Pilots of small electric aerobatic planes, about 0.9 m in span, need an actuator for each control surface, and a spare after a hard landing. The product is a digital metal-gear servo of the sub-micro "9 g" size. That name stands for a mounting size, not a weight. The servo turns its output shaft to the angle that the receiver commands and holds it against the air load. It is packed with a control horn and screw. The pilot fits these by hand, leaning on the shaft with up to 60 N.

It must fit planes and horns already in use:

- The airframe has a 23.5 × 12.5 mm cut-out, relieved at one end for a lead, and 1.8 mm mounting screws 28 mm apart.
- The output is a 40-tooth spline, 4.8 mm across, with an M2 thread.
- The plug is three-way at 2.54 mm pitch for 0.64 mm square pins, with supply in the middle.
- The command is a pulse of 1 to 2 ms, 50 times a second.

Flying is in dry weather at 0 to 40 °C. We expect to sell 100,000 a year.

| Target | Value |
|---|---|
| Stall torque at 6 V | 0.29 N m |
| Steady torque | 0.1 N m |
| Stall load on a horn hole at 22 mm | 1.3 kg |
| Free speed at 6 V | 545°/s (60° in 0.11 s) |
| Travel for 1 to 2 ms | at least 90° |
| Free play at the output | at most 1.5° |
| Supply | 4.8 to 6 V, at most 1 A |
| Depth behind the mounting face | at most 19 mm |
| Height with horn and screw fitted | at most 40 mm |
| Lead outside the case | at least 90 mm |
| Mass, complete | at most 16 g |
| Factory cost | at most $7 |

## Design

## A narrow window for the ratio

The 1 A limit caps the motor. A 10 × 8 × 11.8 mm brushed motor gives 1.4 mN m at 0.85 A and runs free at 28,500 rpm. I assume 68% efficiency for the train.

- Torque needs at least 0.29 / (0.0014 × 0.68) = 305 to 1.
- Speed allows at most 28,500 × 6 / 545 = 314 to 1.

Meshes of 10:47, 10:50, 10:38 and 9:31 give 308 to 1. The 1.3 kg load needs 12.8 N × 0.022 m = 0.28 N m, so stall torque governs.

## Fitting the train into the cut-out

The case is 23 × 12 mm, which leaves 0.25 mm a side in the cut-out. The depth limit holds the motor to about 14 mm long. The height limit leaves room to stack wheels above one another.

| Choice | Taken | Alternative | Why it loses |
|---|---|---|---|
| Motor position | upright | lying down | its shaft would need a crown gear |
| Motor type | iron-cored | coreless | dearer, with a $7 aim |
| Meshes | four | three of 6.75:1 | a 68-tooth wheel at module 0.2 is 13.6 mm across, wider than the case |
| Axles | two, shared | one per gear | laid in a line, the four centre distances add up to 23.7 mm, longer than the case |
| Lower support of the output | potentiometer shaft | second ball bearing | another bearing to buy, and a seat where gear B runs |
| Case | nylon | aluminium | about 3.2 g heavier, which takes 14.5 g to 17.7 g |

Gears A and C spin on a fixed 1.2 mm pin, and gear B on the potentiometer's shaft under the output. The three centre distances after the motor's are all 6 mm, so two axles serve everything. Overlapping wheels stand 0.35 mm apart.

## Teeth that widen toward the output

The last mesh carries 0.29 N m / 4.65 mm = 62 N, or 69 N along the line of pressure at 25°. With a form factor of about 0.4, the brass output teeth see 62 / (2.5 × 0.3 × 0.4) = 210 MPa, against roughly 300 MPa yield for half-hard brass. Its fatigue strength is nearer 140 MPa: the steady 0.1 N m gives 72 MPa, but how many stalls the teeth last must be worked out. At gear C's wheel face of 1.1 mm they would see 470 MPa. Faces therefore grow from 0.7 to 0.8, 1.1 and 2.5 mm.

The pin spans 6.4 mm between deck and cover. The last mesh bends it by 69 × 4.95 × 1.45 / 6.4 = 77 N mm, or about 460 MPa; hardened bearing steel yields at about 1,700 MPa.

## Carrying the output shaft

A 5 × 8 × 2 mm ball bearing sits in the turret. The wheel hangs 4 mm below it, so nearly all the mesh load reaches the potentiometer's shaft, about 67 N. The pushrod can add 13 × 7.65 / 4.1 = 24 N in its worst direction.

The 1.4 mm shaft then sees 91 × 4.1 / 0.27 = 1,400 MPa at its shoulder. That is close to the yield of hardened 420 steel, which would make it the weakest point of the design. The shaft is round there, and its flat starts only near the top. If it bends in flight, the pilot can lose a control surface, so it is made of a stronger steel: aged maraging steel 350 yields at about 2,300 MPa, 1.6 times that stress. This leaves out fatigue and the notch at the shoulder, which is drawn sharp. Both need a sum before release, and probably a radius there or a thicker shaft. The special steel makes the potentiometer a special, and dearer.

A pull on the output goes into the bearing. A 60 N push goes from the spline shaft through an acetal insert and gear B to a saddle on the gear deck. The potentiometer's shaft touches neither end of that path; only the insert's grip on its flat can drag it down. The insert sees 60 / 1.5 = 40 MPa, where acetal yields at about 65 MPa, and the saddle 60 / 7.5 = 8 MPa.

## Reading the angle without lash

The potentiometer turns directly with the output, so gear play doesn't enter its reading. The insert grips the shaft's flat with 0.03 mm of interference.

A steel pin in the output gear meets two faces in the cover at 90° each way. The potentiometer has 220° of travel, which leaves 20° spare at each end. Pulses of 1 to 2 ms use 50° each way. At stall a stop takes 0.29 / 0.0045 = 64 N on a line 0.7 mm long. By Hertz that is over 500 MPa, which dents nylon.

## Materials and processes at 100,000 a year

| Piece | Material | Process | What it asks of the shape |
|---|---|---|---|
| Top cover, middle case, horn | PA6-GF30 | injection moulding | 0.6° draft, thin walls |
| Bottom cap | PA6 | injection moulding | same; it carries no gear load |
| Gears A, B, C | 42CrMo4 | metal injection moulding, hardened | gate in a recess under the web |
| Output gear | brass C360 | turned, hobbed, cross-drilled | open end for the hob |
| Spline shaft | brass C360 | turned from drawn spline rod | spline is the largest diameter |
| Motor pinion | brass C360 | drawn pinion wire, drilled, parted | constant section |
| Drive insert | acetal | injection moulding | gate in a groove |
| Insulator, label | PET | die cut | flat |
| Board | FR4 | etched, reflowed | parts on both faces |

In each compound gear the small teeth end against a larger wheel, where a hob can't run out. Moulding makes both in one piece and leaves no joint to slip. The output gear has no such neighbour and its module is 0.3, which our hobs can cut. They can't cut the fine spline, so that comes as drawn rod, pressed in by a knurled shank.

## Electronics and lead

The board lies flat under the motor, with 2.05 mm below it for components. Motor tags and potentiometer legs solder straight into it, so no wire crosses the inside except the lead. A controller reads the pulse and the potentiometer and drives the motor through four transistors. Shorting the motor brakes it.

The three 28 AWG cores leave through a notch at the lower seam, where a rib squeezes them by 0.2 mm. The 110 mm lead drops 0.21 Ω/m × 0.22 m × 0.85 A = 0.04 V.

## Building and opening it

1. Press the pinion on the motor. Push motor and potentiometer into the middle case from below.
2. Solder the lead to the loose board, because its pads face inward. Add the insulator and board, and solder the tags and legs.
3. Press in the gear pin, then drop on gears A, B and C.
4. Press the spline shaft, stop pin and insert into the output gear, and push it onto the potentiometer's flat.
5. Fit the cover with its bearing, then the cap, and drive four 1.2 × 20 mm screws from below. Stick on the label last.

The same four screws open the case for a gear change. A slot at the cap's rim takes a blade.

## Against the brief

| Target | Verdict |
|---|---|
| Cut-out, screws, spline | met: 23 × 12 mm body, 2 mm holes at 28 mm pitch, 40 teeth at 4.8 mm, M2 thread |
| Plug and pulse | met by the plug; pulse reading to be tested |
| 0.29 N m stall, 1.3 kg at 22 mm | 0.29 N m if the train reaches 68%; torque, potentiometer shaft and its seat to be tested |
| 0.1 N m steady | to be tested for heat |
| 545°/s | 28,500 × 6 / 308 = 555°/s by calculation, without the train's drag; a 2% loss would miss, and call for a faster motor; to be tested |
| 90° travel | the stops allow 180°; the 100° set in the controller is to be tested |
| 1.5° free play | about 1.1° summed from tooth and bore play; to be tested |
| 4.8 to 6 V, 1 A | 0.85 A at stall on 6 V; a reversal at full speed could draw nearly twice that, so the controller must brake first; to be tested at both voltages |
| 19 mm depth | met: 16.5 mm |
| 40 mm height | met: 35.4 mm |
| 90 mm lead | met: just over 110 mm |
| 16 g | estimated 14.5 g with lead; to be weighed |
| 60 N push | 40 MPa at the insert; to be tested |
| Dry, 0 to 40 °C | to be tested; there are no seals |
| $7 | not costed, and must be before release; one bearing, an iron-cored motor and moulded gears serve it, but the special potentiometer doesn't |

Three other points stay open. The mass estimate exceeds my own budget of 12.7 g, so 1.8 g must come off, first from the brass output gear. There is no thermal cut-out, so a jammed surface puts 6 × 0.85 = 5 W into the case. If that lasted, it could burn a hand or start a fire, so after a set time the controller cuts any stronger drive to the steady 0.1 N m, which leaves 5 × (0.1 / 0.29)² = 0.6 W. A heating test must set that time before release, and a pilot who holds more than the steady load for longer loses torque; the buyer has yet to be asked about that. The nylon stops dent at stall, and deeper if the output is driven hard into them. They need steel faces, which aren't in the model yet.

design.py (build123d, millimetres) builds the pieces and their assembly, and ends with product, the parts list, where each made piece names the folder of its shop programs. Its other words: bodies: what moves as one, the first standing still; joins: how the copies of a body hold; joints: a tree, each at 0 in the pose drawn; stops: copies that meet at the end of a range; couples: gears, screws, belts and cables; cables: drawn only; order: each copy with the way it comes from, and how far; show: about six seconds of the product at work; beside: lies by the product; yearly: how many are made in a year; spec: the ratings, loads, sizes and flows of such a product; drives: what moves each axis; tools: tool points with their payload; tolerances: datums, sizes and fits that matter, by piece.

FILE: design.py
"""9 g sub-micro digital metal-gear servo, with the horn and screw that are packed with it."""

import math
from collections import namedtuple

from build123d import *


UP = (Align.CENTER, Align.CENTER, Align.MIN)
DOWN = (Align.CENTER, Align.CENTER, Align.MAX)

# Case. It drops into the 23.5 x 12.5 cut-out of the 9 g class.
DRAFT = 0.6
CASE_L, CASE_W, CORNER_R = 23, 12, 1
CAP_H, MIDDLE_H, COVER_H, TURRET_H = 5.5, 11, 7, 4.1
LOWER_SEAM = CAP_H
UPPER_SEAM = LOWER_SEAM + MIDDLE_H
COVER_L, COVER_W, COVER_R = CASE_L - 0.2, CASE_W - 0.2, CORNER_R - 0.1
WALL, COVER_WALL, FLOOR = 0.85, 0.8, 0.9
FIT = 0.05  # play a side at lips and spigot
GRIP, PIN_GRIP = 0.03, 0.01  # interference of the press fits; less on the gear pin, to spare its glass-filled socket
FLAT_GRIP, HORN_GRIP = 0.03, 0.02  # interference of the push fits on the D flat and the spline
PUSH_PLAY = 0.01  # of the gear pin in the cover, and the potentiometer's shaft in its insert
RIB_R, RIB_BITE, RIB_PITCH = 0.3, 0.045, 4  # crush ribs in the seats of motor and potentiometer
LEDGE_PLAY, RIM_PLAY, WIRE_SQUEEZE = 0.1, 0.2, 0.2
LEAD_IN = 0.3
EDGE_R = 0.2
LIP_L, LIP_T, LIP_H = 16, 0.4, 0.7
DECK_T, SPIGOT_H, SEAT_H = 1.2, 0.5, 3
DECK_TOP = UPPER_SEAM + SPIGOT_H
DECK_UNDER = DECK_TOP - DECK_T
RELIEF_R, RELIEF_H = 1.05, 0.6
NOTCH_W, PRY_H, PRY_DEPTH = 3.4, 0.2, 0.25
TAB_SPAN, TAB_T, MOUNT_PITCH, MOUNT_D, MOUNT_SINK_D, SLOT_W = 32.6, 2.2, 28, 2, 2.3, 1.1
BEVEL_L, BEVEL_H, BEVEL_R = 0.9, 1.3, 0.6
BIG_LOBE_D, SMALL_LOBE_D, LOBE_EDGE_R, LOBE_BLEND_R, PAD_D, PAD_H = 11.6, 5.7, 0.3, 0.4, 2.6, 0.2
LOBE_ROOF, COVER_ROOF = 0.9, 1
LABEL_X, LABEL_L, LABEL_W, LABEL_R, LABEL_T = -7.1, 6, 10, 0.5, 0.1

# Case screws
SCREW_D, SCREW_L, SCREW_PITCH, SCREW_THREAD_L = 1.2, 20, 0.4, 5
SCREW_HEAD_D, SCREW_HEAD_H, SCREW_CLEAR_D, SCREW_PILOT_D = 1.8, 0.5, 1.3, 1
SCREW_X, SCREW_Y = CASE_L / 2 - 1.35, CASE_W / 2 - 1.35
SCREWS = [(sx * SCREW_X, sy * SCREW_Y) for sx in (-1, 1) for sy in (-1, 1)]
BOSS_R, COVER_BOSS_R, LEDGE_R = 1, 1.2, 1.8

# Gear train: 47/10 x 50/10 x 38/10 x 31/9 = 308 to 1. The pinions' tips are shortened to leave lands of 0.4 modules.
Gear = namedtuple("Gear", "module teeth shift addendum pressure_angle", defaults=[1, 20])
SHIFT, STUB, BACKLASH, ROOT_ROUND = 0.45, 0.85, 0.015, 0.3
MOTOR_PINION, WHEEL_A = Gear(0.2, 10, SHIFT, STUB), Gear(0.2, 47, -SHIFT)
PINION_A, WHEEL_B = Gear(0.2, 10, SHIFT, STUB), Gear(0.2, 50, -SHIFT)
PINION_B, WHEEL_C = Gear(0.25, 10, SHIFT, STUB), Gear(0.25, 38, -SHIFT)
PINION_C, OUTPUT_WHEEL = Gear(0.3, 9, 0.2, STUB, 25), Gear(0.3, 31, -0.2, 1, 25)  # stouter teeth for the brass wheel
FACE_A, FACE_B, FACE_C, FACE_OUT = 0.7, 0.8, 1.1, 2.5
WEB_A, WEB_B, WEB_C, RIM_W, WHEEL_HUB_D, SLOPE = 0.45, 0.5, 0.7, 0.5, 3.2, 0.2
# With every gear at the worse end of its float, overlapping wheels stay 0.2 apart
WHEEL_GAP, END_PLAY, RUNNING_PLAY, BREAK = 0.35, 0.05, 0.03, 0.1
NOSE_H, NOSE_STEP = 0.1, 0.01  # plain running end of each pinion
WELL_DEPTH, THRUST_D, THRUST_H, SADDLE_D = 0.4, 2.2, 0.15, 5.2
WELL_FLOOR = DECK_TOP - WELL_DEPTH
OUTPUT_X = 5.5
PIN_X = OUTPUT_X - PINION_C.module * (PINION_C.teeth + OUTPUT_WHEEL.teeth) / 2
MOTOR_X = PIN_X - WHEEL_A.module * (MOTOR_PINION.teeth + WHEEL_A.teeth) / 2
Z_A = WELL_FLOOR + THRUST_H + END_PLAY
Z_B = Z_A + FACE_A + WHEEL_GAP
Z_C = Z_B + FACE_B + WHEEL_GAP
Z_OUT = Z_C + FACE_C + WHEEL_GAP
GEAR_A_L = Z_C - END_PLAY - Z_A
GEAR_B_L = Z_OUT - END_PLAY - Z_B
GEAR_C_L = Z_OUT + FACE_OUT + END_PLAY + NOSE_H - Z_C
MOTOR_PINION_L = 2
MOTOR_PINION_Z = WELL_FLOOR
PIN_D, PIN_L, PIN_BOSS_D, PIN_SUNK = 1.2, 12, 2.9, 2.5
PIN_Z = WELL_FLOOR - PIN_SUNK

TURRET_TOP = UPPER_SEAM + COVER_H + TURRET_H
SHAFT_TOP = TURRET_TOP + 4
SPLINE_TEETH, SPLINE_D, SPLINE_ROOT_D, SPLINE_L, SPLINE_CHAMFER = 40, 4.8, 4.4, 2.7, 0.3
NECK_D, COLLAR_BLEND, COLLAR_H = 4.35, 0.15, 0.5
THREAD_D, THREAD_PITCH, THREAD_L, THREAD_SINK_D = 2, 0.4, 4, 2.4
BEARING_BORE, BEARING_D, BEARING_W, INNER_RING_D, OUTER_RING_D = 5, 8, 2, 5.9, 7.1  # MR85
BEARING_Z = TURRET_TOP - LOBE_ROOF - BEARING_W
HUB_D, HUB_STEP = 7.8, 0.1
STOP_PIN_D, STOP_PIN_L, STOP_PIN_REACH, TRAVEL = 1.2, 4, 4.9, 90
STOP_PIN_Z = Z_OUT + FACE_OUT + BREAK + STOP_PIN_D / 2
STOP_Z = Z_C + GEAR_C_L + END_PLAY
OUTPUT_BORE, INSERT_L, PILOT_L = 3, 4, 2.2
INSERT_RELIEF, GATE_GROOVE = 0.05, 0.4
COLLAR_TOP = TURRET_TOP + COLLAR_H
SHANK_L = COLLAR_TOP - Z_OUT - INSERT_L
# The shank's knurl carries the torque, so its mean size is only just tight. It swells the journal by 0.006, to a push fit in the bearing's bore of 4.992 to 5.
SHANK_GRIP, JOURNAL_D = 0.01, BEARING_BORE - 0.02

# Motor: flat-sided 1012 can
MOTOR_D, MOTOR_FLATS, MOTOR_L, MOTOR_END_CAP = 10, 8, 11.8, 1
MOTOR_BOSS_D, MOTOR_BOSS_H, MOTOR_REAR_H, MOTOR_SHAFT_D, MOTOR_SHAFT_L = 4, 0.6, 1.1, 1, 3.3
TAG_Y, TAG_W, TAG_T, TAG_L = 3.6, 1.4, 0.2, 1.6
ARMATURE_D, ARMATURE_L = 6.2, 7
KNURL_D = 1.01  # mean diameter of the shaft's fine knurl, whose crests of 1.04 bite into the drilled pinion
INSULATOR_T, TAG_NOTCH_W, TAG_NOTCH_Y = 0.25, 2.4, 3.2

# Potentiometer
POT_D, POT_H, POT_TAIL, POT_BUSH_D = 9.5, 4, 4.2, 3.6
POT_SHAFT_D, POT_SHOULDER_D, POT_FLAT = 1.4, 1.8, 1.1
LEG_X, LEG_PITCH, LEG_W, LEG_T, LEG_SHOULDER_W = -3.3, 2.5, 0.6, 0.3, 1.4

# Board
BOARD_X0, BOARD_X1, BOARD_W, BOARD_T, BOARD_CORNER = -10.1, 9.9, 9.5, 0.8, 1.8
BOARD_HOLE_D, TAG_SLOT, LEG_HOLE_D = 4.2, (1.7, 0.6), 0.8
LEAD_PAD_X, LEAD_PAD_PITCH = 7.5, 1.4
BOARD_TOP = DECK_UNDER - MOTOR_L - INSULATOR_T
BOARD_Z = BOARD_TOP - BOARD_T

# Lead and plug. The plug is the JR three-way type: sockets at 2.54 for 0.64 square pins.
WIRE_D = 1
PLUG_L, PLUG_W, PLUG_T, PLUG_REAR_L, PLUG_STEP, PLUG_PITCH = 14, 7.9, 2.9, 5.3, 0.15, 2.54
CAVITY_W, CAVITY_T, LATCH_W, LATCH_L, WINDOW_L = 2, 1.8, 1.4, 3.7, 5.1
CONTACT_X, CONTACT_L, CRIMP_L, CONTACT_W, CONTACT_WALL = 2.5, 10.7, 4, 1.7, 0.2

# Horn and its screw (JIS B 1111 pan head)
HORN_REACH, HORN_HOLES, HORN_HOLE_PITCH, HORN_HOLE_D, HORN_SWEEP = 22, 6, 2, 1, 20
HORN_T, HORN_ROOT_R, HORN_TIP_R, HORN_HUB_D, HORN_H, SOCKET_DEPTH = 1.5, 3.8, 1.8, 6.9, 5.5, 3
EJECTOR_AT, EJECTOR_D, HORN_SCREW_CLEAR_D = 6, 3.4, 2.2
SMALL_EJECTORS, SMALL_EJECTOR_D = [(12.5, -1.5), (15.5, 1.4), (19, -1.2), (21.4, 1.1)], 0.8
HORN_SCREW_L, HORN_SCREW_HEAD_D, HORN_SCREW_HEAD_H = 5, 3.5, 1.3


def tip_d(gear):
    return gear.module * (gear.teeth + 2 * gear.addendum + 2 * gear.shift)


def root_d(gear):
    return gear.module * (gear.teeth - 2.5 + 2 * gear.shift)


def polar(r, angle):
    return r * math.cos(angle), r * math.sin(angle)


def toothed(gear):
    """The outline of an involute gear with round roots, and a tooth on +x."""
    pressure, pitch = math.radians(gear.pressure_angle), 2 * math.pi / gear.teeth
    pitch_r, root, tip = gear.module * gear.teeth / 2, root_d(gear) / 2, tip_d(gear) / 2
    base = pitch_r * math.cos(pressure)
    thick = gear.module * (math.pi / 2 + 2 * gear.shift * math.tan(pressure)) - BACKLASH

    def half(r):
        roll = math.acos(min(base / r, 1))
        return thick / (2 * pitch_r) + math.tan(pressure) - pressure - math.tan(roll) + roll

    foot = max(base, root + ROOT_ROUND * gear.module)
    flank = (foot, (foot + tip) / 2, tip)
    with BuildLine(mode=Mode.PRIVATE) as tooth:
        for side in (-1, 1):
            ThreePointArc(*[polar(r, side * half(r)) for r in flank])
        ThreePointArc(*[polar(tip, side * half(tip)) for side in (-1, 0, 1)])
        ThreePointArc(polar(foot, half(foot)), polar(root, pitch / 2), polar(foot, pitch - half(foot)))
    with BuildSketch(mode=Mode.PRIVATE) as outline:
        make_face([edge.rotate(Axis.Z, 360 * k / gear.teeth) for k in range(gear.teeth) for edge in tooth.edges()])
    return outline.sketch


def spline_points(less=0):
    """The corners of the spline's straight-sided teeth, smaller across by less."""
    pitch = 2 * math.pi / SPLINE_TEETH
    return [polar((d - less) / 2, (k + at) * pitch) for k in range(SPLINE_TEETH) for d, at in ((SPLINE_D, -0.1), (SPLINE_D, 0.1), (SPLINE_ROOT_D, 0.5))]


def splined(less=0):
    with BuildSketch(mode=Mode.PRIVATE) as outline:
        Polygon(*spline_points(less), align=None)
    return outline.sketch


def tooth_gaps(outline, z):
    """All that lies outside a toothed outline, as a sketch at height z."""
    with BuildSketch(Plane.XY.offset(z), mode=Mode.PRIVATE) as gaps:
        Circle(CASE_W / 2)
        add(outline, mode=Mode.SUBTRACT)
    return gaps.sketch


def half_section(points):
    """A turned profile from (radius, height) points."""
    with BuildSketch(Plane.XZ, mode=Mode.PRIVATE) as section:
        with BuildLine():
            Polyline(*points, close=True)
        make_face()
    return section.sketch


def corners(radius, z=0):
    """The four corners of the case, each rounded about its screw."""
    with BuildSketch(Plane.XY.offset(z), mode=Mode.PRIVATE) as sketch:
        with GridLocations(2 * SCREW_X + 4, 2 * SCREW_Y + 4, 2, 2):
            RectangleRounded(4 + 2 * radius, 4 + 2 * radius, radius)
    return sketch.sketch


def room(length, width, boss_r, z=0):
    """The inside of a case part, between its four screw bosses."""
    with BuildSketch(Plane.XY.offset(z), mode=Mode.PRIVATE) as sketch:
        Rectangle(length, width)
        add(corners(boss_r), mode=Mode.SUBTRACT)
    return sketch.sketch


def motor_outline(more=0, x=0, z=0):
    with BuildSketch(Plane((x, 0, z)), mode=Mode.PRIVATE) as sketch:
        Circle(MOTOR_D / 2 + more)
        Rectangle(MOTOR_FLATS + 2 * more, 2 * MOTOR_D, mode=Mode.INTERSECT)
    return sketch.sketch


def pot_outline(more=0, x=0, z=0):
    with BuildSketch(Plane((x, 0, z)), mode=Mode.PRIVATE) as sketch:
        Circle(POT_D / 2 + more)
        split(bisect_by=Plane.YZ)
        Rectangle(POT_TAIL + more, POT_D + 2 * more, align=(Align.MAX, Align.CENTER))
    return sketch.sketch


def cross_recess(span, width, z):
    with BuildSketch(Plane.XY.offset(z), mode=Mode.PRIVATE) as sketch:
        Rectangle(span, width)
        Rectangle(width, span)
    return sketch.sketch


def make_bottom_cap():
    with BuildPart() as cap:
        with BuildSketch(Plane.XY.offset(CAP_H)):
            RectangleRounded(CASE_L, CASE_W, CORNER_R)
        extrude(amount=-CAP_H, taper=DRAFT)
        fillet(cap.edges().group_by(Axis.Z)[0], EDGE_R)
        extrude(corners(RELIEF_R), RELIEF_H, mode=Mode.SUBTRACT)
        # The bosses widen into ledges under the board, which back up the seats of motor and potentiometer
        inside, ledge = (CASE_L - 2 * WALL, CASE_W - 2 * WALL), BOARD_Z - LEDGE_PLAY
        extrude(room(*inside, BOSS_R, CAP_H), ledge - CAP_H, taper=DRAFT, mode=Mode.SUBTRACT)
        narrower = 2 * (CAP_H - ledge) * math.tan(math.radians(DRAFT))
        extrude(room(*(v - narrower for v in inside), LEDGE_R, ledge), FLOOR - ledge, taper=DRAFT, mode=Mode.SUBTRACT)
        with Locations((0, 0, CAP_H)):
            Box(LIP_L + 2 * FIT, inside[1] + 2 * (LIP_T + FIT), LIP_H + 4 * FIT, align=DOWN, mode=Mode.SUBTRACT)
        # Lead notch, with a rib that pinches the wires against the middle case
        with Locations((CASE_L / 2, 0, CAP_H)):
            Box(4 * WALL, NOTCH_W, WIRE_D, align=DOWN, mode=Mode.SUBTRACT)
        with Locations(Location((CASE_L / 2 - WALL / 2, 0, CAP_H - WIRE_D), (90, 0, 0))):
            Cylinder(WIRE_SQUEEZE, NOTCH_W)
        with Locations((-CASE_L / 2, 0, CAP_H)):
            Box(2 * PRY_DEPTH, NOTCH_W, PRY_H, align=DOWN, mode=Mode.SUBTRACT)
        with Locations(*SCREWS):
            Cylinder(SCREW_CLEAR_D / 2, CAP_H, align=UP, mode=Mode.SUBTRACT)
    return cap.part


def make_middle_case():
    deck_top, deck_under, well = DECK_TOP - LOWER_SEAM, DECK_UNDER - LOWER_SEAM, WELL_FLOOR - LOWER_SEAM
    seat = deck_under - SEAT_H
    with BuildPart() as case:
        with BuildSketch():
            RectangleRounded(CASE_L, CASE_W, CORNER_R)
        extrude(amount=MIDDLE_H, taper=DRAFT)
        # The gear deck stands up into the cover as a spigot, and two lips reach down into the cap
        play = 2 * (COVER_WALL + FIT)
        extrude(room(COVER_L - play, COVER_W - play, COVER_BOSS_R + FIT, MIDDLE_H), SPIGOT_H)
        chamfer(case.edges().group_by(Axis.Z)[-1], LEAD_IN / 2)
        with GridLocations(0, CASE_W - 2 * WALL + LIP_T, 1, 2):
            Box(LIP_L, LIP_T, LIP_H, align=DOWN)
        # Below the seats the screws run in open grooves in the corners
        with BuildSketch():
            RectangleRounded(CASE_L - 2 * WALL, CASE_W - 2 * WALL, CORNER_R / 2)
        extrude(amount=seat, taper=DRAFT, mode=Mode.SUBTRACT)
        with Locations(*SCREWS):
            Cone(SCREW_CLEAR_D / 2 + seat * math.tan(math.radians(DRAFT)), SCREW_CLEAR_D / 2, seat, align=UP, mode=Mode.SUBTRACT)
        # Seats with crush ribs for motor and potentiometer; the web between them is cored out round the pin's boss
        for outline, x in ((motor_outline, MOTOR_X), (pot_outline, OUTPUT_X)):
            extrude(outline(FIT, x, seat), SEAT_H, mode=Mode.SUBTRACT)
        rib = RIB_R - RIB_BITE
        with Locations((MOTOR_X, 0, seat)):
            for grid in ((MOTOR_FLATS + 2 * rib, RIB_PITCH, 2, 2), (0, MOTOR_D + 2 * rib, 1, 2)):
                with GridLocations(*grid):
                    Cylinder(RIB_R, SEAT_H, align=UP)
        with Locations((OUTPUT_X, 0, seat)):
            with PolarLocations(POT_D / 2 + rib, 3, -90, 270):
                Cylinder(RIB_R, SEAT_H, align=UP)
            with Locations((-POT_TAIL - rib, 0)), GridLocations(0, RIB_PITCH, 1, 2):
                Cylinder(RIB_R, SEAT_H, align=UP)
        web = MOTOR_X + MOTOR_FLATS / 2 + WALL, OUTPUT_X - POT_TAIL - WALL
        with BuildSketch(Plane.XY.offset(seat)):
            with Locations((sum(web) / 2, 0)), GridLocations(0, 6.4, 1, 2):
                RectangleRounded(web[1] - web[0], 3.4, 0.4)
        extrude(amount=SEAT_H, taper=DRAFT, mode=Mode.SUBTRACT)
        # The saddle under gear B takes a push on the output; the well for wheel A opens it to a horseshoe
        with Locations((OUTPUT_X, 0, deck_top)):
            Cylinder(SADDLE_D / 2, Z_B - END_PLAY - DECK_TOP, align=UP)
        with Locations((PIN_X, 0, well)):
            Cylinder(tip_d(WHEEL_A) / 2 + WHEEL_GAP, Z_B - WELL_FLOOR, align=UP, mode=Mode.SUBTRACT)
            Cylinder(THRUST_D / 2, THRUST_H, align=UP)
        with Locations((PIN_X, 0, well + THRUST_H)):
            CounterSinkHole((PIN_D - PIN_GRIP) / 2, PIN_D / 2 + BREAK, PIN_SUNK + THRUST_H, 90)
        for x, d in ((MOTOR_X, MOTOR_BOSS_D), (OUTPUT_X, POT_BUSH_D)):
            with Locations(Location((x, 0, deck_under), (180, 0, 0))):
                Cylinder(d / 2 + 0.01, Z_B - DECK_UNDER, align=DOWN, mode=Mode.SUBTRACT)
                Cone(d / 2 - BREAK, d / 2 + BREAK, 2 * BREAK, align=DOWN, mode=Mode.SUBTRACT)
        with Locations(*SCREWS):
            Cylinder(SCREW_CLEAR_D / 2, deck_top, align=UP, mode=Mode.SUBTRACT)
    return case.part


def make_top_cover():
    top, ceiling = COVER_H + TURRET_H, COVER_H - COVER_ROOF
    stop_z, seat_z = STOP_Z - UPPER_SEAM, BEARING_Z - UPPER_SEAM
    track_r, small_r = STOP_PIN_REACH + 3 * FIT, SMALL_LOBE_D / 2 - COVER_WALL
    with BuildPart() as cover:
        with BuildSketch():
            RectangleRounded(COVER_L, COVER_W, COVER_R)
        extrude(amount=COVER_H, taper=DRAFT)
        with BuildSketch(Plane.XZ) as side:
            end = -COVER_L / 2
            Polygon((end, 0), (-end, 0), (-end, COVER_H), (end + BEVEL_L, COVER_H), (end, COVER_H - BEVEL_H), align=None)
            fillet(side.vertices().group_by(Axis.Y)[-1].sort_by(Axis.X)[0], BEVEL_R)
        extrude(amount=CASE_W, both=True, mode=Mode.INTERSECT)
        # Mounting tabs
        with BuildSketch():
            RectangleRounded(TAB_SPAN, COVER_W, COVER_R)
        extrude(amount=TAB_T, taper=DRAFT)
        with BuildSketch():
            with PolarLocations(MOUNT_PITCH / 2, 2):
                Circle(MOUNT_D / 2)
                Rectangle(TAB_SPAN - MOUNT_PITCH, SLOT_W, align=(Align.MIN, Align.CENTER))
        extrude(amount=TAB_T, mode=Mode.SUBTRACT)
        with Locations((0, 0, TAB_T)), PolarLocations(MOUNT_PITCH / 2, 2):
            CounterSinkHole(MOUNT_D / 2, MOUNT_SINK_D / 2, TAB_T, 90)
        # Turret, with its pad over the gear pin
        with BuildPart() as turret:
            for x, d in ((OUTPUT_X, BIG_LOBE_D), (PIN_X, SMALL_LOBE_D)):
                with BuildSketch(Plane((x, 0, COVER_H))):
                    Circle(d / 2)
                extrude(amount=TURRET_H, taper=DRAFT)
            fillet([edge for edge in turret.edges() if edge.bounding_box().size.Z > 1 and abs(edge.center().Y) > 1], LOBE_BLEND_R)
            fillet(turret.edges().group_by(Axis.Z)[-1], LOBE_EDGE_R)
        with Locations((PIN_X, 0, top)):
            Cylinder(PAD_D / 2, PAD_H, align=UP)
        chamfer(cover.edges().group_by(Axis.Z)[-1], BREAK)
        with BuildSketch(Plane((LABEL_X, 0, COVER_H))):
            RectangleRounded(LABEL_L + 0.3, LABEL_W + 0.3, LABEL_R)
        extrude(amount=-1.5 * LABEL_T, mode=Mode.SUBTRACT)
        # Gear room, relieved round the rims of the wheels
        with BuildPart(mode=Mode.SUBTRACT):
            extrude(room(COVER_L - 2 * COVER_WALL, COVER_W - 2 * COVER_WALL, COVER_BOSS_R), ceiling, taper=DRAFT)
            with BuildSketch(Plane.XZ):
                Polygon((end, ceiling - 2 * BEVEL_H), (end + 2 * BEVEL_L, ceiling), (end, ceiling), align=None)
            extrude(amount=CASE_W, both=True, mode=Mode.SUBTRACT)
            with Locations((PIN_X, 0, ceiling)):
                Cylinder(small_r, stop_z - ceiling, align=UP)
            for x, wheel, height in ((PIN_X, WHEEL_A, Z_OUT), (OUTPUT_X, WHEEL_B, Z_C), (OUTPUT_X, OUTPUT_WHEEL, STOP_Z)):
                with Locations((x, 0, 0)):
                    Cylinder(tip_d(wheel) / 2 + RIM_PLAY, height - UPPER_SEAM, align=UP)
        # Track of the stop pin; its two end faces are the stops
        with BuildSketch(Plane((OUTPUT_X, 0, stop_z))):
            Circle(track_r)
            split(bisect_by=Plane.YZ.offset(-STOP_PIN_D / 2))
            Circle(BEARING_D / 2 + BREAK)
        extrude(amount=seat_z - stop_z, mode=Mode.SUBTRACT)
        # Bearing seat, whose shoulder touches the outer ring only
        seat_r, shoulder_z = (BEARING_D - GRIP) / 2, seat_z + BEARING_W
        with BuildSketch(Plane.XZ.shift_origin((OUTPUT_X, 0, 0))):
            Polygon((0, seat_z), (seat_r + BREAK, seat_z), (seat_r, seat_z + LEAD_IN), (seat_r, shoulder_z),
                    (OUTER_RING_D / 2, shoulder_z), (OUTER_RING_D / 2, shoulder_z + BREAK),
                    (BEARING_BORE / 2 + BREAK, shoulder_z + BREAK), (BEARING_BORE / 2 + BREAK, top), (0, top), align=None)
        revolve(axis=Axis((OUTPUT_X, 0, 0), (0, 0, 1)), mode=Mode.SUBTRACT)
        # Socket of the gear pin, and the core round its boss
        with BuildSketch(Plane((PIN_X, 0, stop_z))):
            SlotArc(Edge.make_circle((small_r + PIN_BOSS_D / 2) / 2, start_angle=90, end_angle=270), small_r - PIN_BOSS_D / 2 - 0.04)
        extrude(amount=top - LOBE_ROOF - stop_z, mode=Mode.SUBTRACT)
        with Locations(Location((PIN_X, 0, stop_z), (180, 0, 0))):
            CounterSinkHole((PIN_D + PUSH_PLAY) / 2, PIN_D / 2 + BREAK, PIN_Z + PIN_L + WHEEL_GAP - STOP_Z, 90)
        with Locations(*SCREWS), Locations(Rot(180, 0, 0)):
            CounterSinkHole(SCREW_PILOT_D / 2, SCREW_CLEAR_D / 2, RELIEF_H + SCREW_L + 0.6 - UPPER_SEAM, 45)
    return cover.part


def make_label():
    with BuildPart() as label:
        with BuildSketch():
            RectangleRounded(LABEL_L, LABEL_W, LABEL_R)
        extrude(amount=LABEL_T)
    return label.part


def make_motor_insulator():
    """It keeps the steel can off the board; its notches leave room for the solder on the tags."""
    with BuildPart() as insulator:
        with BuildSketch():
            add(motor_outline())
            Circle(BOARD_HOLE_D / 2, mode=Mode.SUBTRACT)
            with PolarLocations(TAG_NOTCH_Y, 2, 90):
                Rectangle(MOTOR_D, TAG_NOTCH_W, align=(Align.MIN, Align.CENTER), mode=Mode.SUBTRACT)
        extrude(amount=INSULATOR_T)
    return insulator.part


def rim_r(wheel):
    return root_d(wheel) / 2 - RIM_W


def web_recess(wheel, face, web, hub_d):
    """Radius and height along the recess under a wheel's web, which keeps the gate's scar clear of the running faces."""
    hub, rim = hub_d / 2, rim_r(wheel)
    return [(hub, 0), (hub + SLOPE, face - web), (rim - SLOPE, face - web), (rim, 0)]


def compound_gear(wheel, face, web, hub_d, pinion, length, axle_d):
    """Wheel and pinion in one piece of moulded steel, as modules under 0.3 can't be hobbed here"""
    bore = (axle_d + RUNNING_PLAY) / 2
    with BuildPart() as gear:
        # An even wheel is turned by half a tooth, so that all meshes are in step at neutral
        extrude(toothed(wheel).rotate(Axis.Z, 0 if wheel.teeth % 2 else 180 / wheel.teeth), face)
        extrude(toothed(pinion), length - NOSE_H)
        Cylinder(root_d(pinion) / 2 - NOSE_STEP, length, align=UP)
        revolve(half_section(web_recess(wheel, face, web, hub_d)), mode=Mode.SUBTRACT)
        revolve(half_section([(0, 0), (bore + BREAK, 0), (bore, BREAK), (bore, length), (0, length)]), mode=Mode.SUBTRACT)
    return gear.part


def make_gear_a():
    return compound_gear(WHEEL_A, FACE_A, WEB_A, WHEEL_HUB_D, PINION_A, GEAR_A_L, PIN_D)


def make_gear_b():
    return compound_gear(WHEEL_B, FACE_B, WEB_B, SADDLE_D, PINION_B, GEAR_B_L, POT_SHAFT_D)


def make_gear_c():
    return compound_gear(WHEEL_C, FACE_C, WEB_C, WHEEL_HUB_D, PINION_C, GEAR_C_L, PIN_D)


def make_motor_pinion():
    with BuildPart() as pinion:
        extrude(toothed(MOTOR_PINION), MOTOR_PINION_L)
        with Locations(Rot(180, 0, 0)):
            CounterSinkHole(MOTOR_SHAFT_D / 2, MOTOR_SHAFT_D / 2 + BREAK, MOTOR_PINION_L, 90)
    return pinion.part


def output_profile():
    """Radius and height along the outside of the output gear, from the wheel up to the collar, which blends into the neck."""
    top, shoulder = COLLAR_TOP - Z_OUT, BEARING_Z - Z_OUT
    tip, journal = tip_d(OUTPUT_WHEEL) / 2, JOURNAL_D / 2
    return [(tip, 0), (tip, FACE_OUT), (HUB_D / 2, FACE_OUT), (HUB_D / 2, shoulder - HUB_STEP),
            (INNER_RING_D / 2, shoulder - HUB_STEP), (INNER_RING_D / 2, shoulder), (journal, shoulder),
            (journal, top - COLLAR_BLEND), (NECK_D / 2, top)]


def make_output_gear():
    top, bore = COLLAR_TOP - Z_OUT, OUTPUT_BORE / 2
    with BuildPart() as gear:
        revolve(half_section([*output_profile(), (bore + BREAK, top), (bore, top - BREAK), (bore, BREAK), (bore + BREAK, 0)]))
        extrude(tooth_gaps(toothed(OUTPUT_WHEEL), 0), FACE_OUT, mode=Mode.SUBTRACT)
        # Seat of the stop pin, whose inner end keys the drive insert
        with Locations(Location((STOP_PIN_REACH, 0, STOP_PIN_Z - Z_OUT), (0, 90, 0))):
            Cylinder(STOP_PIN_D / 2, STOP_PIN_L, align=DOWN, mode=Mode.SUBTRACT)
    return gear.part


def spline_profile():
    """Radius and height along the spline shaft, whose shoulder is at 0."""
    top, shank, neck, spline = SHAFT_TOP - COLLAR_TOP, (OUTPUT_BORE + SHANK_GRIP) / 2, NECK_D / 2, SPLINE_D / 2
    return [(shank - BREAK, -SHANK_L), (shank, LEAD_IN - SHANK_L), (shank, 0), (neck, 0), (neck, top - SPLINE_L),
            (spline, top - SPLINE_L + spline - neck), (spline, top - SPLINE_CHAMFER), (spline - SPLINE_CHAMFER, top)]


def make_spline_shaft():
    """Cut from drawn spline rod and pressed into the output gear by its knurled shank, as no hob here is this fine"""
    top = SHAFT_TOP - COLLAR_TOP
    with BuildPart() as shaft:
        extrude(splined(), SHANK_L + top, both=True)
        revolve(half_section([(0, -SHANK_L), *spline_profile(), (0, top)]), mode=Mode.INTERSECT)
        with Locations((0, 0, top)):
            CounterSinkHole(THREAD_D / 2, THREAD_SINK_D / 2, THREAD_L, 90)
            Hole((THREAD_D - THREAD_PITCH) / 2, THREAD_L + 2 * THREAD_PITCH)
    return shaft.part


def make_drive_insert():
    """It seats on the end of the spline shaft and runs on the nose of gear B, which passes a push on the output down to the deck."""
    seat, neck = (OUTPUT_BORE + GRIP) / 2, (OUTPUT_BORE - INSERT_RELIEF) / 2
    with BuildPart() as insert:
        # It is tight in the gear along the pilot only; round the D hole its wall is free to spring
        revolve(half_section([(0, 0), (seat, 0), (seat, PILOT_L - LEAD_IN), (neck, PILOT_L), (neck, INSERT_L), (0, INSERT_L)]))
        chamfer(insert.edges().group_by(Axis.Z)[-1], LEAD_IN)
        # The short D hole grips the flat of the potentiometer's shaft without lash, and slides at about 30 N
        with BuildSketch():
            Circle(POT_SHAFT_D / 2)
            split(bisect_by=Plane.YZ.offset(POT_FLAT - POT_SHAFT_D / 2 - FLAT_GRIP), keep=Keep.BOTTOM)
        extrude(amount=INSERT_L, mode=Mode.SUBTRACT)
        # The round pilot steadies the gear on that shaft; it is moulded larger by the grip that closes it as it is pressed in
        pilot = (POT_SHAFT_D + PUSH_PLAY + GRIP) / 2
        revolve(half_section([(0, 0), (pilot + FIT, 0), (pilot, BREAK), (pilot, PILOT_L), (0, PILOT_L + pilot)]), mode=Mode.SUBTRACT)
        # The slot takes the stop pin, so that the middle of the track lies midway between the stops
        with Locations((STOP_PIN_REACH - STOP_PIN_L - FIT, 0, STOP_PIN_Z - Z_OUT - STOP_PIN_D / 2 - BREAK)):
            Box(OUTPUT_BORE, STOP_PIN_D, INSERT_L, align=(Align.MIN, Align.CENTER, Align.MIN), mode=Mode.SUBTRACT)
        # Below the slot a groove keeps the gate's scar clear of the gear's bore
        with Locations((seat - GATE_GROOVE, 0, 0)):
            Box(OUTPUT_BORE, STOP_PIN_D, INSERT_L, align=(Align.MIN, Align.CENTER, Align.MIN), mode=Mode.SUBTRACT)
    return insert.part


def make_board():
    with BuildPart() as board:
        with BuildSketch() as outline:
            with Locations((BOARD_X0, 0)):
                Rectangle(BOARD_X1 - BOARD_X0, BOARD_W, align=(Align.MIN, Align.CENTER))
            chamfer(outline.vertices(), BOARD_CORNER)
            with Locations((MOTOR_X, 0)):
                Circle(BOARD_HOLE_D / 2, mode=Mode.SUBTRACT)
                with GridLocations(0, 2 * TAG_Y, 1, 2):
                    SlotOverall(*TAG_SLOT, mode=Mode.SUBTRACT)
            with Locations((OUTPUT_X + LEG_X, 0)), GridLocations(0, LEG_PITCH, 1, 3):
                Circle(LEG_HOLE_D / 2, mode=Mode.SUBTRACT)
        extrude(amount=BOARD_T)
    return board.part


def make_horn():
    """It lies on its flat face, socket up."""
    arms = [Rot(0, 0, angle) for angle in (HORN_SWEEP, 180 - HORN_SWEEP)]
    lean = math.acos((HORN_ROOT_R - HORN_TIP_R) / HORN_REACH)
    (root_x, root_y), (tip_x, tip_y) = polar(HORN_ROOT_R, lean), polar(HORN_TIP_R, lean)
    with BuildPart() as horn:
        with BuildSketch():
            Circle(HORN_ROOT_R)
            with Locations(*arms):
                Polygon((root_x, root_y), (root_x, -root_y), (HORN_REACH + tip_x, -tip_y), (HORN_REACH + tip_x, tip_y), align=None)
                with Locations((HORN_REACH, 0)):
                    Circle(HORN_TIP_R)
        extrude(amount=HORN_T)
        with Locations(*arms):
            with Locations(*[(HORN_REACH - k * HORN_HOLE_PITCH, 0) for k in range(HORN_HOLES)]):
                Cylinder(HORN_HOLE_D / 2, HORN_T, align=UP, mode=Mode.SUBTRACT)
            with Locations((EJECTOR_AT, 0, HORN_T)):
                Cylinder(EJECTOR_D / 2, BREAK, align=DOWN, mode=Mode.SUBTRACT)
            with Locations((0, 0, HORN_T)), Locations(*SMALL_EJECTORS):
                Cylinder(SMALL_EJECTOR_D / 2, BREAK, align=DOWN, mode=Mode.SUBTRACT)
        with BuildSketch(Plane.XY.offset(HORN_T)):
            Circle(HORN_HUB_D / 2)
        extrude(amount=HORN_H - HORN_T, taper=DRAFT)
        fillet(horn.edges().group_by(Axis.Z)[-1], EDGE_R)
        # Socket for the 40-tooth spline, a push fit
        extrude(Pos(0, 0, HORN_H) * splined(HORN_GRIP), -SOCKET_DEPTH, mode=Mode.SUBTRACT)
        with Locations((0, 0, HORN_H)):
            CounterSinkHole(HORN_SCREW_CLEAR_D / 2, SPLINE_D / 2 + BREAK, HORN_H, 120)
    return horn.part


# Bought parts


def make_motor_can():
    with BuildPart() as can:
        extrude(motor_outline(), -MOTOR_L)
        fillet(can.edges().group_by(Axis.Z)[-1], 0.4)
        Cylinder(MOTOR_BOSS_D / 2, MOTOR_BOSS_H, align=UP)
        with Locations((0, 0, -MOTOR_L)):
            Cylinder(MOTOR_BOSS_D / 2, MOTOR_REAR_H, align=DOWN)
            with GridLocations(0, 2 * TAG_Y, 1, 2):
                Box(TAG_W, TAG_T, TAG_L, align=DOWN)
        with Locations((0, 0, MOTOR_END_CAP - MOTOR_L)):
            Cylinder(ARMATURE_D / 2 + 0.2, MOTOR_L - 2 * MOTOR_END_CAP, align=UP, mode=Mode.SUBTRACT)
        with Locations((0, 0, MOTOR_BOSS_H)):
            Cylinder(MOTOR_SHAFT_D / 2 + 0.01, MOTOR_L + MOTOR_BOSS_H + END_PLAY, align=DOWN, mode=Mode.SUBTRACT)
    return can.part


def make_motor_rotor():
    with BuildPart() as rotor:
        with Locations((0, 0, MOTOR_SHAFT_L)):
            Cylinder(MOTOR_SHAFT_D / 2, MOTOR_SHAFT_L + MOTOR_L, align=DOWN)
        with Locations((0, 0, MOTOR_PINION_Z - DECK_UNDER)):
            Cylinder(KNURL_D / 2, MOTOR_PINION_L, align=UP)
        with Locations((0, 0, -MOTOR_END_CAP - END_PLAY)):
            Cylinder(1, MOTOR_L - 2 * (MOTOR_END_CAP + END_PLAY), align=DOWN)
        with Locations((0, 0, -MOTOR_END_CAP - 0.5)):
            Cylinder(ARMATURE_D / 2, ARMATURE_L, align=DOWN)
    return rotor.part


def make_pot_body():
    with BuildPart() as body:
        extrude(pot_outline(), -POT_H)
        chamfer(body.edges().group_by(Axis.Z)[-1], LEAD_IN)
        Cylinder(POT_BUSH_D / 2, WELL_FLOOR - DECK_UNDER, align=UP)
        # The legs stand on the board with their shoulders
        with Locations((LEG_X, 0, -POT_H)), GridLocations(0, LEG_PITCH, 1, 3):
            Box(LEG_T, LEG_SHOULDER_W, DECK_UNDER - POT_H - BOARD_TOP, align=DOWN)
            Box(LEG_T, LEG_W, DECK_UNDER - POT_H - BOARD_Z + 0.6, align=DOWN)
        with Locations((0, 0, -POT_H / 2)):
            Cylinder(3.1, 1.1, mode=Mode.SUBTRACT)
        Cylinder(POT_SHOULDER_D / 2 + 0.01, 2 * POT_H, mode=Mode.SUBTRACT)
    return body.part


def make_pot_shaft():
    """Its shoulder stays clear of gear B and its tip of the output gear, so that no thrust reaches it."""
    top = Z_OUT + INSERT_L - WHEEL_GAP - DECK_UNDER
    with BuildPart() as shaft:
        with Locations((0, 0, -POT_H)):
            Cylinder(POT_SHOULDER_D / 2, POT_H + Z_B - WHEEL_GAP - DECK_UNDER, align=UP)
        with Locations((0, 0, -POT_H / 2)):
            Cylinder(3, 1)
        Cylinder(POT_SHAFT_D / 2, top, align=UP)
        chamfer(shaft.edges().group_by(Axis.Z)[-1], BREAK)
        with Locations((POT_FLAT - POT_SHAFT_D / 2, 0, Z_OUT + PILOT_L - WHEEL_GAP - DECK_UNDER)):
            Box(1, 2, INSERT_L, align=(Align.MIN, Align.CENTER, Align.MIN), mode=Mode.SUBTRACT)
    return shaft.part


def ring(bore, outside):
    with BuildPart() as part:
        Cylinder(outside / 2, BEARING_W, align=UP)
        Cylinder(bore / 2, BEARING_W, align=UP, mode=Mode.SUBTRACT)
        chamfer(part.edges().filter_by(GeomType.CIRCLE), BREAK)
    return part.part


def make_bearing_inner():
    return ring(BEARING_BORE, INNER_RING_D)


def make_bearing_outer():
    with BuildPart() as outer:
        add(ring(OUTER_RING_D, BEARING_D))
        revolve(half_section([(INNER_RING_D / 2 + 0.02, 0.4), (OUTER_RING_D / 2, 0.4),
                              (OUTER_RING_D / 2, BEARING_W - 0.4), (INNER_RING_D / 2 + 0.02, BEARING_W - 0.4)]))
    return outer.part


def pin(d, length):
    with BuildPart() as part:
        Cylinder(d / 2, length, align=UP)
        chamfer(part.edges().filter_by(GeomType.CIRCLE), BREAK)
    return part.part


def make_gear_pin():
    return pin(PIN_D, PIN_L)


def make_stop_pin():
    return pin(STOP_PIN_D, STOP_PIN_L)


def pan_screw(d, length, head_d, head_h):
    with BuildPart() as screw:
        Cylinder(head_d / 2, head_h, align=UP)
        fillet(screw.edges().group_by(Axis.Z)[-1], 0.6 * head_h)
        Cylinder(d / 2, length, align=DOWN)
        chamfer(screw.edges().group_by(Axis.Z)[0], d / 8)
        with BuildPart(mode=Mode.SUBTRACT):
            with Locations((0, 0, head_h)):
                Cone(d / 5, 0.32 * head_d, 0.8 * head_h, align=DOWN)
            extrude(cross_recess(head_d, d / 4, 0), head_h, mode=Mode.INTERSECT)
    return screw.part


def make_case_screw():
    return pan_screw(SCREW_D, SCREW_L, SCREW_HEAD_D, SCREW_HEAD_H)


def make_horn_screw():
    return pan_screw(THREAD_D, HORN_SCREW_L, HORN_SCREW_HEAD_D, HORN_SCREW_HEAD_H)


def make_plug_housing():
    """The wires enter at x = 0, and the latches lie on top."""
    ahead = (Align.MIN, Align.CENTER, Align.CENTER)
    with BuildPart() as plug:
        Box(PLUG_L, PLUG_W - 2 * PLUG_STEP, PLUG_T - 2 * PLUG_STEP, align=ahead)
        chamfer(plug.edges().filter_by(Axis.X).group_by(Axis.Z)[0], 0.4)
        Box(PLUG_REAR_L, PLUG_W, PLUG_T, align=ahead)
        Box(0.8, 2 * PLUG_PITCH + CAVITY_W, CAVITY_T + 0.2, align=ahead, mode=Mode.SUBTRACT)
        with GridLocations(0, PLUG_PITCH, 1, 3):
            Box(CONTACT_X + CONTACT_L, CAVITY_W, CAVITY_T, align=ahead, mode=Mode.SUBTRACT)
            Box(PLUG_L, 1, 1, align=ahead, mode=Mode.SUBTRACT)
        with BuildSketch(Plane((PLUG_REAR_L, 0, 0))):
            with GridLocations(0, PLUG_PITCH, 1, 3):
                Rectangle(WINDOW_L, CAVITY_W, align=ahead[:2])
                Rectangle(LATCH_L, LATCH_W, align=ahead[:2], mode=Mode.SUBTRACT)
        extrude(amount=PLUG_T, mode=Mode.SUBTRACT)
    return plug.part


def make_plug_contact():
    ahead = (Align.MIN, Align.CENTER, Align.CENTER)
    with BuildPart() as contact:
        with BuildSketch(Plane.YZ):
            Circle(WIRE_D / 2 + CONTACT_WALL)
            Circle(WIRE_D / 2, mode=Mode.SUBTRACT)
        extrude(amount=CRIMP_L)
        with Locations((CRIMP_L, 0, 0)):
            Box(CONTACT_L - CRIMP_L, CONTACT_W, CAVITY_T, align=ahead)
        with Locations((CRIMP_L + CONTACT_WALL, 0, 0)):
            Box(CONTACT_L, CONTACT_W - 2 * CONTACT_WALL, CAVITY_T - 2 * CONTACT_WALL, align=ahead, mode=Mode.SUBTRACT)
    return contact.part

PLUG_AT = Location((35.6, -9, 5.3), (-18, -8, 36))
HORN_AT = Location((-11, -27, 0), (0, 0, 133))
HORN_SCREW_AT = Location((7, -45, HORN_SCREW_HEAD_D / 2), (0, 81, 0))

LEAD = [
    ((17.5, 0.2, 6.1), (0, 1, 0)),
    ((28.4, 0.4, 7.1), (0, 0.9, -0.4)),
    ((42, -0.3, 7.9), (0, 0.9, -0.4)),
    ((46.9, -1.2, 7.8), (0, 1, -0.2)),
    ((49.7, -1.9, 4.7), (0, 1, 0)),
    ((47.9, -2.7, 1.3), (0, 1, 0)),
    ((41.8, -4.2, 0.6), (0, 1, 0)),
    ((34.9, -4.5, 0.6), (0, 1, 0)),
    ((30.4, -4.2, 2), (0, 1, 0)),
    ((29.4, -3.5, 5.4), (0, 1, 0)),
    ((33.6, -4, 9), (0, 1, -0.2)),
    ((40.3, -4.2, 10.3), (0, 1, -0.3)),
    ((45.9, -4.8, 10.2), (0, 1, -0.3)),
    ((48.3, -6, 6.8), (-0.3, 1, 0)),
    ((43.3, -8.9, 3.2), (-0.4, 0.9, 0)),
    ((38, -11.6, 1), (-0.5, 0.9, 0)),
    ((32.9, -12.5, 0.8), (-0.8, 1, 0)),
    ((32.1, -10.7, 4), (-1, 1.4, -0.2)),
]

if __name__ == "__main__":
    case_screw, contact = make_case_screw(), make_plug_contact()
    assembly = Compound(children=[
        Location((0, 0, LOWER_SEAM)) * make_middle_case(),  # Middle case-1
        Location((0, 0, 0)) * make_bottom_cap(),  # Bottom cap-1
        Location((0, 0, UPPER_SEAM)) * make_top_cover(),  # Top cover-1
        Location((LABEL_X, 0, UPPER_SEAM + COVER_H - 1.5 * LABEL_T)) * make_label(),  # Label-1
        *[Location((x, y, RELIEF_H), (180, 0, 0)) * case_screw for x, y in SCREWS],  # Case screw
        Location((MOTOR_X, 0, DECK_UNDER)) * make_motor_can(),  # Motor can-1
        Location((MOTOR_X, 0, DECK_UNDER)) * make_motor_rotor(),  # Motor rotor-1
        Location((MOTOR_X, 0, MOTOR_PINION_Z)) * make_motor_pinion(),  # Motor pinion-1
        Location((OUTPUT_X, 0, DECK_UNDER)) * make_pot_body(),  # Potentiometer body-1
        Location((OUTPUT_X, 0, DECK_UNDER)) * make_pot_shaft(),  # Potentiometer shaft-1
        Location((MOTOR_X, 0, BOARD_TOP)) * make_motor_insulator(),  # Motor insulator-1
        Location((0, 0, BOARD_Z)) * make_board(),  # Control board-1
        Location((PIN_X, 0, PIN_Z)) * make_gear_pin(),  # Gear pin-1
        Location((PIN_X, 0, Z_A)) * make_gear_a(),  # Gear A-1
        Location((OUTPUT_X, 0, Z_B)) * make_gear_b(),  # Gear B-1
        Location((PIN_X, 0, Z_C)) * make_gear_c(),  # Gear C-1
        Location((OUTPUT_X, 0, Z_OUT)) * make_output_gear(),  # Output gear-1
        Location((OUTPUT_X, 0, COLLAR_TOP)) * make_spline_shaft(),  # Spline shaft-1
        Location((OUTPUT_X, 0, Z_OUT)) * make_drive_insert(),  # Drive insert-1
        Location((OUTPUT_X + STOP_PIN_REACH - STOP_PIN_L, 0, STOP_PIN_Z), (0, 90, 0)) * make_stop_pin(),  # Stop pin-1
        Location((OUTPUT_X, 0, BEARING_Z)) * make_bearing_inner(),  # Bearing inner ring-1
        Location((OUTPUT_X, 0, BEARING_Z)) * make_bearing_outer(),  # Bearing outer ring-1
        PLUG_AT * make_plug_housing(),  # Plug housing-1
        *[PLUG_AT * Location((CONTACT_X, k * PLUG_PITCH, 0)) * contact for k in (-1, 0, 1)],  # Plug contact
        HORN_AT * make_horn(),  # Horn-1
        HORN_SCREW_AT * make_horn_screw(),  # Horn screw-1
    ])

BLACK = "#26262a plastic"
MOTOR = "brushed DC motor 1012 (10 x 8 x 11.8), 6 V, 28500 rpm, 1.45 mN m and 0.88 A at stall, knurled 1 mm shaft"
POT = "servo potentiometer 5k linear, 9.5 mm, 220 deg, bronze bush, D shaft 1.4 of aged maraging steel 350"
BEARING = "ball bearing MR85, 5 x 8 x 2"
PLUG = "JR servo plug for supply and signal, 3-way, 2.54 mm, crimp sockets, 6 V 3 A"
ABOVE, BELOW = [0, 0, 1], [0, 0, -1]


def axle(name, body, x, z):
    return {"name": name, "type": "hinge", "on": "case", "moves": body, "at": [x, 0, z], "axis": ABOVE}


def mesh(fast, slow, small, large, between):
    return {"follows": fast, "drive": slow, "ratio": -large.teeth / small.teeth, "between": between}


def core(side, colour):
    """One core of the lead, from its pad through the notch to its crimp; side is -1, 0 or 1."""
    notch_z = LOWER_SEAM - WIRE_D / 2
    inside = [(LEAD_PAD_X - WIRE_D, side * LEAD_PAD_PITCH, BOARD_TOP + WIRE_D / 2), (CASE_L / 2 - WALL, side * WIRE_D, notch_z), (CASE_L / 2 + 0.5, side * WIRE_D, notch_z)]
    outside = [Vector(at) + Vector(across) * side * WIRE_D for at, across in LEAD]
    mouth, crimp = ((PLUG_AT * Pos(x, side * PLUG_PITCH, 0)).position for x in (0, CONTACT_X + CRIMP_L / 2))
    chain = [Vector(inside[-1]), *outside, mouth]
    ways = [(b - a).normalized() + (c - b).normalized() for a, b, c in zip(chain, chain[1:], chain[2:])]
    points = [*((at, (1, 0, 0)) for at in inside), *zip(outside, ways), (mouth, crimp - mouth), (crimp, crimp - mouth)]
    return {"d": WIRE_D, "finish": f"{colour} plastic", "through": [["case", list(at), list(Vector(way).normalized())] for at, way in points]}


product = {
    "name": "9 g sub-micro digital metal-gear servo",
    "yearly": 100000,
    "pieces": {
        "Top cover": {"folder": "top_cover", "material": "PA6-GF30", "finish": BLACK},
        "Middle case": {"folder": "middle_case", "material": "PA6-GF30", "finish": BLACK},
        "Bottom cap": {"folder": "bottom_cap", "material": "PA6", "finish": BLACK},
        "Label": {"folder": "label", "material": "PET", "finish": "#38322f plastic"},
        "Horn": {"folder": "horn", "material": "PA6-GF30", "finish": BLACK},
        "Output gear": {"folder": "output_gear", "material": "brass C360", "finish": "brass"},
        "Spline shaft": {"folder": "spline_shaft", "material": "brass C360", "finish": "brass"},
        "Drive insert": {"folder": "drive_insert", "material": "acetal (POM)", "finish": "white plastic"},
        "Gear A": {"folder": "gear_a", "material": "alloy steel 42CrMo4", "finish": "steel"},
        "Gear B": {"folder": "gear_b", "material": "alloy steel 42CrMo4", "finish": "steel"},
        "Gear C": {"folder": "gear_c", "material": "alloy steel 42CrMo4", "finish": "steel"},
        "Motor pinion": {"folder": "motor_pinion", "material": "brass C360", "finish": "brass"},
        "Motor insulator": {"folder": "motor_insulator", "material": "PET", "finish": "white plastic"},
        "Control board": {"folder": "control_board", "material": "FR4", "finish": "green plastic"},
        "Motor can": {"bought": MOTOR, "material": "steel", "finish": "zinc steel", "grams": 2.5},
        "Motor rotor": {"bought": MOTOR, "material": "steel", "finish": "copper", "grams": 1},
        "Potentiometer body": {"bought": POT, "material": "PBT-GF30", "finish": "#8fc35a plastic", "grams": 0.4},
        "Potentiometer shaft": {"bought": POT, "material": "maraging steel 350", "finish": "steel", "grams": 0.2},
        "Bearing inner ring": {"bought": BEARING, "material": "bearing steel 100Cr6", "finish": "steel", "grams": 0.1},
        "Bearing outer ring": {"bought": BEARING, "material": "bearing steel 100Cr6", "finish": "steel", "grams": 0.15},
        "Gear pin": {"bought": "hardened ground pin 1.2 x 12", "material": "bearing steel 100Cr6", "finish": "steel", "grams": 0.11},
        "Stop pin": {"bought": "grooved pin DIN 1473 1.2 x 4", "material": "steel", "finish": "steel", "grams": 0.04},
        "Case screw": {"bought": "thread-forming pan head screw 1.2 x 20, cross recess", "material": "steel", "finish": "nickel", "grams": 0.14,
                       "threads": [{"male": True, "d": SCREW_D, "pitch": -SCREW_PITCH, "from": [0, 0, SCREW_THREAD_L - SCREW_L], "to": [0, 0, -SCREW_L]}]},
        "Horn screw": {"bought": "pan head screw M2 x 5, cross recess, JIS B 1111", "material": "steel", "finish": "nickel", "grams": 0.18,
                       "threads": [{"male": True, "d": THREAD_D, "pitch": THREAD_PITCH, "from": [0, 0, 0], "to": [0, 0, -HORN_SCREW_L]}]},
        "Plug housing": {"bought": PLUG, "material": "PA6", "finish": "black plastic", "grams": 0.17},
        "Plug contact": {"bought": PLUG, "material": "phosphor bronze", "finish": "gold", "grams": 0.06},
    },
    "bodies": {
        "case": ["Middle case-1"],
        "output": ["Output gear-1", "Spline shaft-1", "Drive insert-1", "Stop pin-1", "Bearing inner ring-1", "Potentiometer shaft-1"],
        "gear C": ["Gear C-1"],
        "gear B": ["Gear B-1"],
        "gear A": ["Gear A-1"],
        "rotor": ["Motor rotor-1", "Motor pinion-1"],
    },
    "joins": [
        ["Motor pinion-1", "Motor rotor-1", "press"],
        ["Spline shaft-1", "Output gear-1", "press"],
        ["Drive insert-1", "Output gear-1", "press"],
        ["Stop pin-1", "Output gear-1", "press"],
        ["Potentiometer shaft-1", "Drive insert-1", "press"],
        ["Bearing outer ring-1", "Top cover-1", "press"],
        ["Gear pin-1", "Middle case-1", "press"],
        ["Motor can-1", "Middle case-1", "press"],
        ["Potentiometer body-1", "Middle case-1", "press"],
        ["Control board-1", "Motor can-1", "solder"],
        ["Control board-1", "Potentiometer body-1", "solder"],
        ["Label-1", "Top cover-1", "glue"],
    ],
    # The output's range is that between the stops; pulses of 1 to 2 ms use 50 degrees of it each way. Teeth and axles run in grease, which is left out
    "joints": [
        {**axle("output", "output", OUTPUT_X, BEARING_Z + BEARING_W / 2), "range": [-TRAVEL, TRAVEL]},
        axle("gear C", "gear C", PIN_X, Z_C + GEAR_C_L / 2),
        axle("gear B", "gear B", OUTPUT_X, Z_B + GEAR_B_L / 2),
        axle("gear A", "gear A", PIN_X, Z_A + GEAR_A_L / 2),
        axle("motor", "rotor", MOTOR_X, DECK_UNDER),
    ],
    "stops": [{"joint": "output", "at": side * TRAVEL, "between": ["Stop pin-1", "Top cover-1"]} for side in (-1, 1)],
    "couples": [
        mesh("gear C", "output", PINION_C, OUTPUT_WHEEL, ["Gear C-1", "Output gear-1"]),
        mesh("gear B", "gear C", PINION_B, WHEEL_C, ["Gear B-1", "Gear C-1"]),
        mesh("gear A", "gear B", PINION_A, WHEEL_B, ["Gear A-1", "Gear B-1"]),
        mesh("motor", "gear A", MOTOR_PINION, WHEEL_A, ["Motor pinion-1", "Gear A-1"]),
    ],
    # Stall: 0.85 A through the bridge gives 1.4 mN m, x 308 x 0.68 = 0.29 N m. Free: 28500 rpm / 308 = 0.11 s for 60 degrees. A third of stall is taken as the steady rating.
    "drives": [{"joint": "output", "by": ["Motor can-1", "Motor rotor-1"], "rated": 0.1, "peak": 0.29, "speed": 545, "brake": False}],
    "tools": [{"on": "Spline shaft-1", "at": [OUTPUT_X, -HORN_REACH, SHAFT_TOP + HORN_H - SOCKET_DEPTH], "payload_kg": 1.3}],
    # Rails: VIN, 4.8 to 6 V and 0.85 A at stall, from the receiver by the red and brown cores (28 AWG, 1.4 A); +3V3, 10 mA, from regulator U1.
    # Motor: H-bridge Q1 to Q4 (3 A, 30 V) on VIN, switched by U2 with dead time, its high sides through interlocked level shifters; its two tags are soldered into the board. The bridge brakes it by a short. After a time that a heating test sets, U2 cuts any stronger drive to the steady 0.1 N m.
    # Potentiometer: across +3V3, wiper to the ADC of controller U2; its three legs are soldered into the board.
    # Command pulse, 2.4 to 6 V high: the orange core, through R1 to U2. There is no stop button: pulling the plug cuts the drive.
    "cables": [core(-1, "#5a342c"), core(0, "#e8341c"), core(1, "#ff9a14")],
    "order": [
        {"put": ["Middle case-1"]},
        {"group": "motor", "steps": [{"put": ["Motor can-1", "Motor rotor-1"]}, {"put": ["Motor pinion-1"], "from": ABOVE, "travel": 4}]},
        {"put": ["@motor"], "from": BELOW, "travel": 18},
        {"put": ["Potentiometer body-1", "Potentiometer shaft-1"], "from": BELOW, "travel": 22},
        {"put": ["Motor insulator-1"], "from": BELOW, "travel": 5},
        {"put": ["Control board-1"], "from": BELOW, "travel": 5},
        {"put": ["Gear pin-1"], "from": ABOVE, "travel": 10},
        *[{"put": [f"Gear {letter}-1"], "from": ABOVE, "travel": 12} for letter in "ABC"],
        {"group": "output", "steps": [
            {"put": ["Output gear-1"]},
            {"put": ["Spline shaft-1"], "from": ABOVE, "travel": 6},
            {"put": ["Stop pin-1"], "from": [1, 0, 0], "travel": 5},
            {"put": ["Drive insert-1"], "from": BELOW, "travel": 5}]},
        {"put": ["@output"], "from": ABOVE, "travel": 8},
        {"group": "cover", "steps": [{"put": ["Top cover-1"]}, {"put": ["Bearing inner ring-1", "Bearing outer ring-1"], "from": BELOW, "travel": 12}]},
        {"put": ["@cover"], "from": ABOVE, "travel": 17},
        {"put": ["Bottom cap-1"], "from": BELOW, "travel": 6},
        {"put": [f"Case screw-{k}" for k in (1, 2, 3, 4)], "from": BELOW, "travel": 22},
        {"put": ["Label-1"], "from": ABOVE, "travel": 10},
        {"put": ["Plug housing-1", "Plug contact-1", "Plug contact-2", "Plug contact-3"], "from": ABOVE, "travel": 10},
        {"put": ["Horn-1"], "from": ABOVE, "travel": 10},
        {"put": ["Horn screw-1"], "from": ABOVE, "travel": 10},
    ],
    "beside": ["Horn-1", "Horn screw-1"],
    # The pinion's bore stays under the crests of the motor's knurl, and the insert's D hole tight on the potentiometer's flat
    "tolerances": {
        "Motor pinion": {"features": [{"at": [MOTOR_SHAFT_D / 2, 0, MOTOR_PINION_L / 2], "size": [0, 0.025]}]},
        "Drive insert": {"features": [{"at": [-POT_SHAFT_D / 2, 0, (PILOT_L + INSERT_L) / 2], "size": [-0.035, FLAT_GRIP]}]},
    },
    "show": [
        {"move": {"output": 50}, "seconds": 1},
        {"move": {"output": -50}, "seconds": 1.2},
        {"move": {"output": TRAVEL - 5}, "seconds": 1.3},
        {"move": {"output": 5 - TRAVEL}, "seconds": 1.5},
        {"move": {"output": 0}, "seconds": 1},
    ],
    # Loads: the stall torque, and the push of a thumb or screwdriver as the horn is fitted.
    "spec": {"grams": 12.7, "volts": 6, "loads": [
        {"joint": "output", "newton_metres": 0.29},
        {"on": "Spline shaft-1", "newtons": 60, "way": BELOW, "at": [OUTPUT_X, 0, SHAFT_TOP]}]},
}
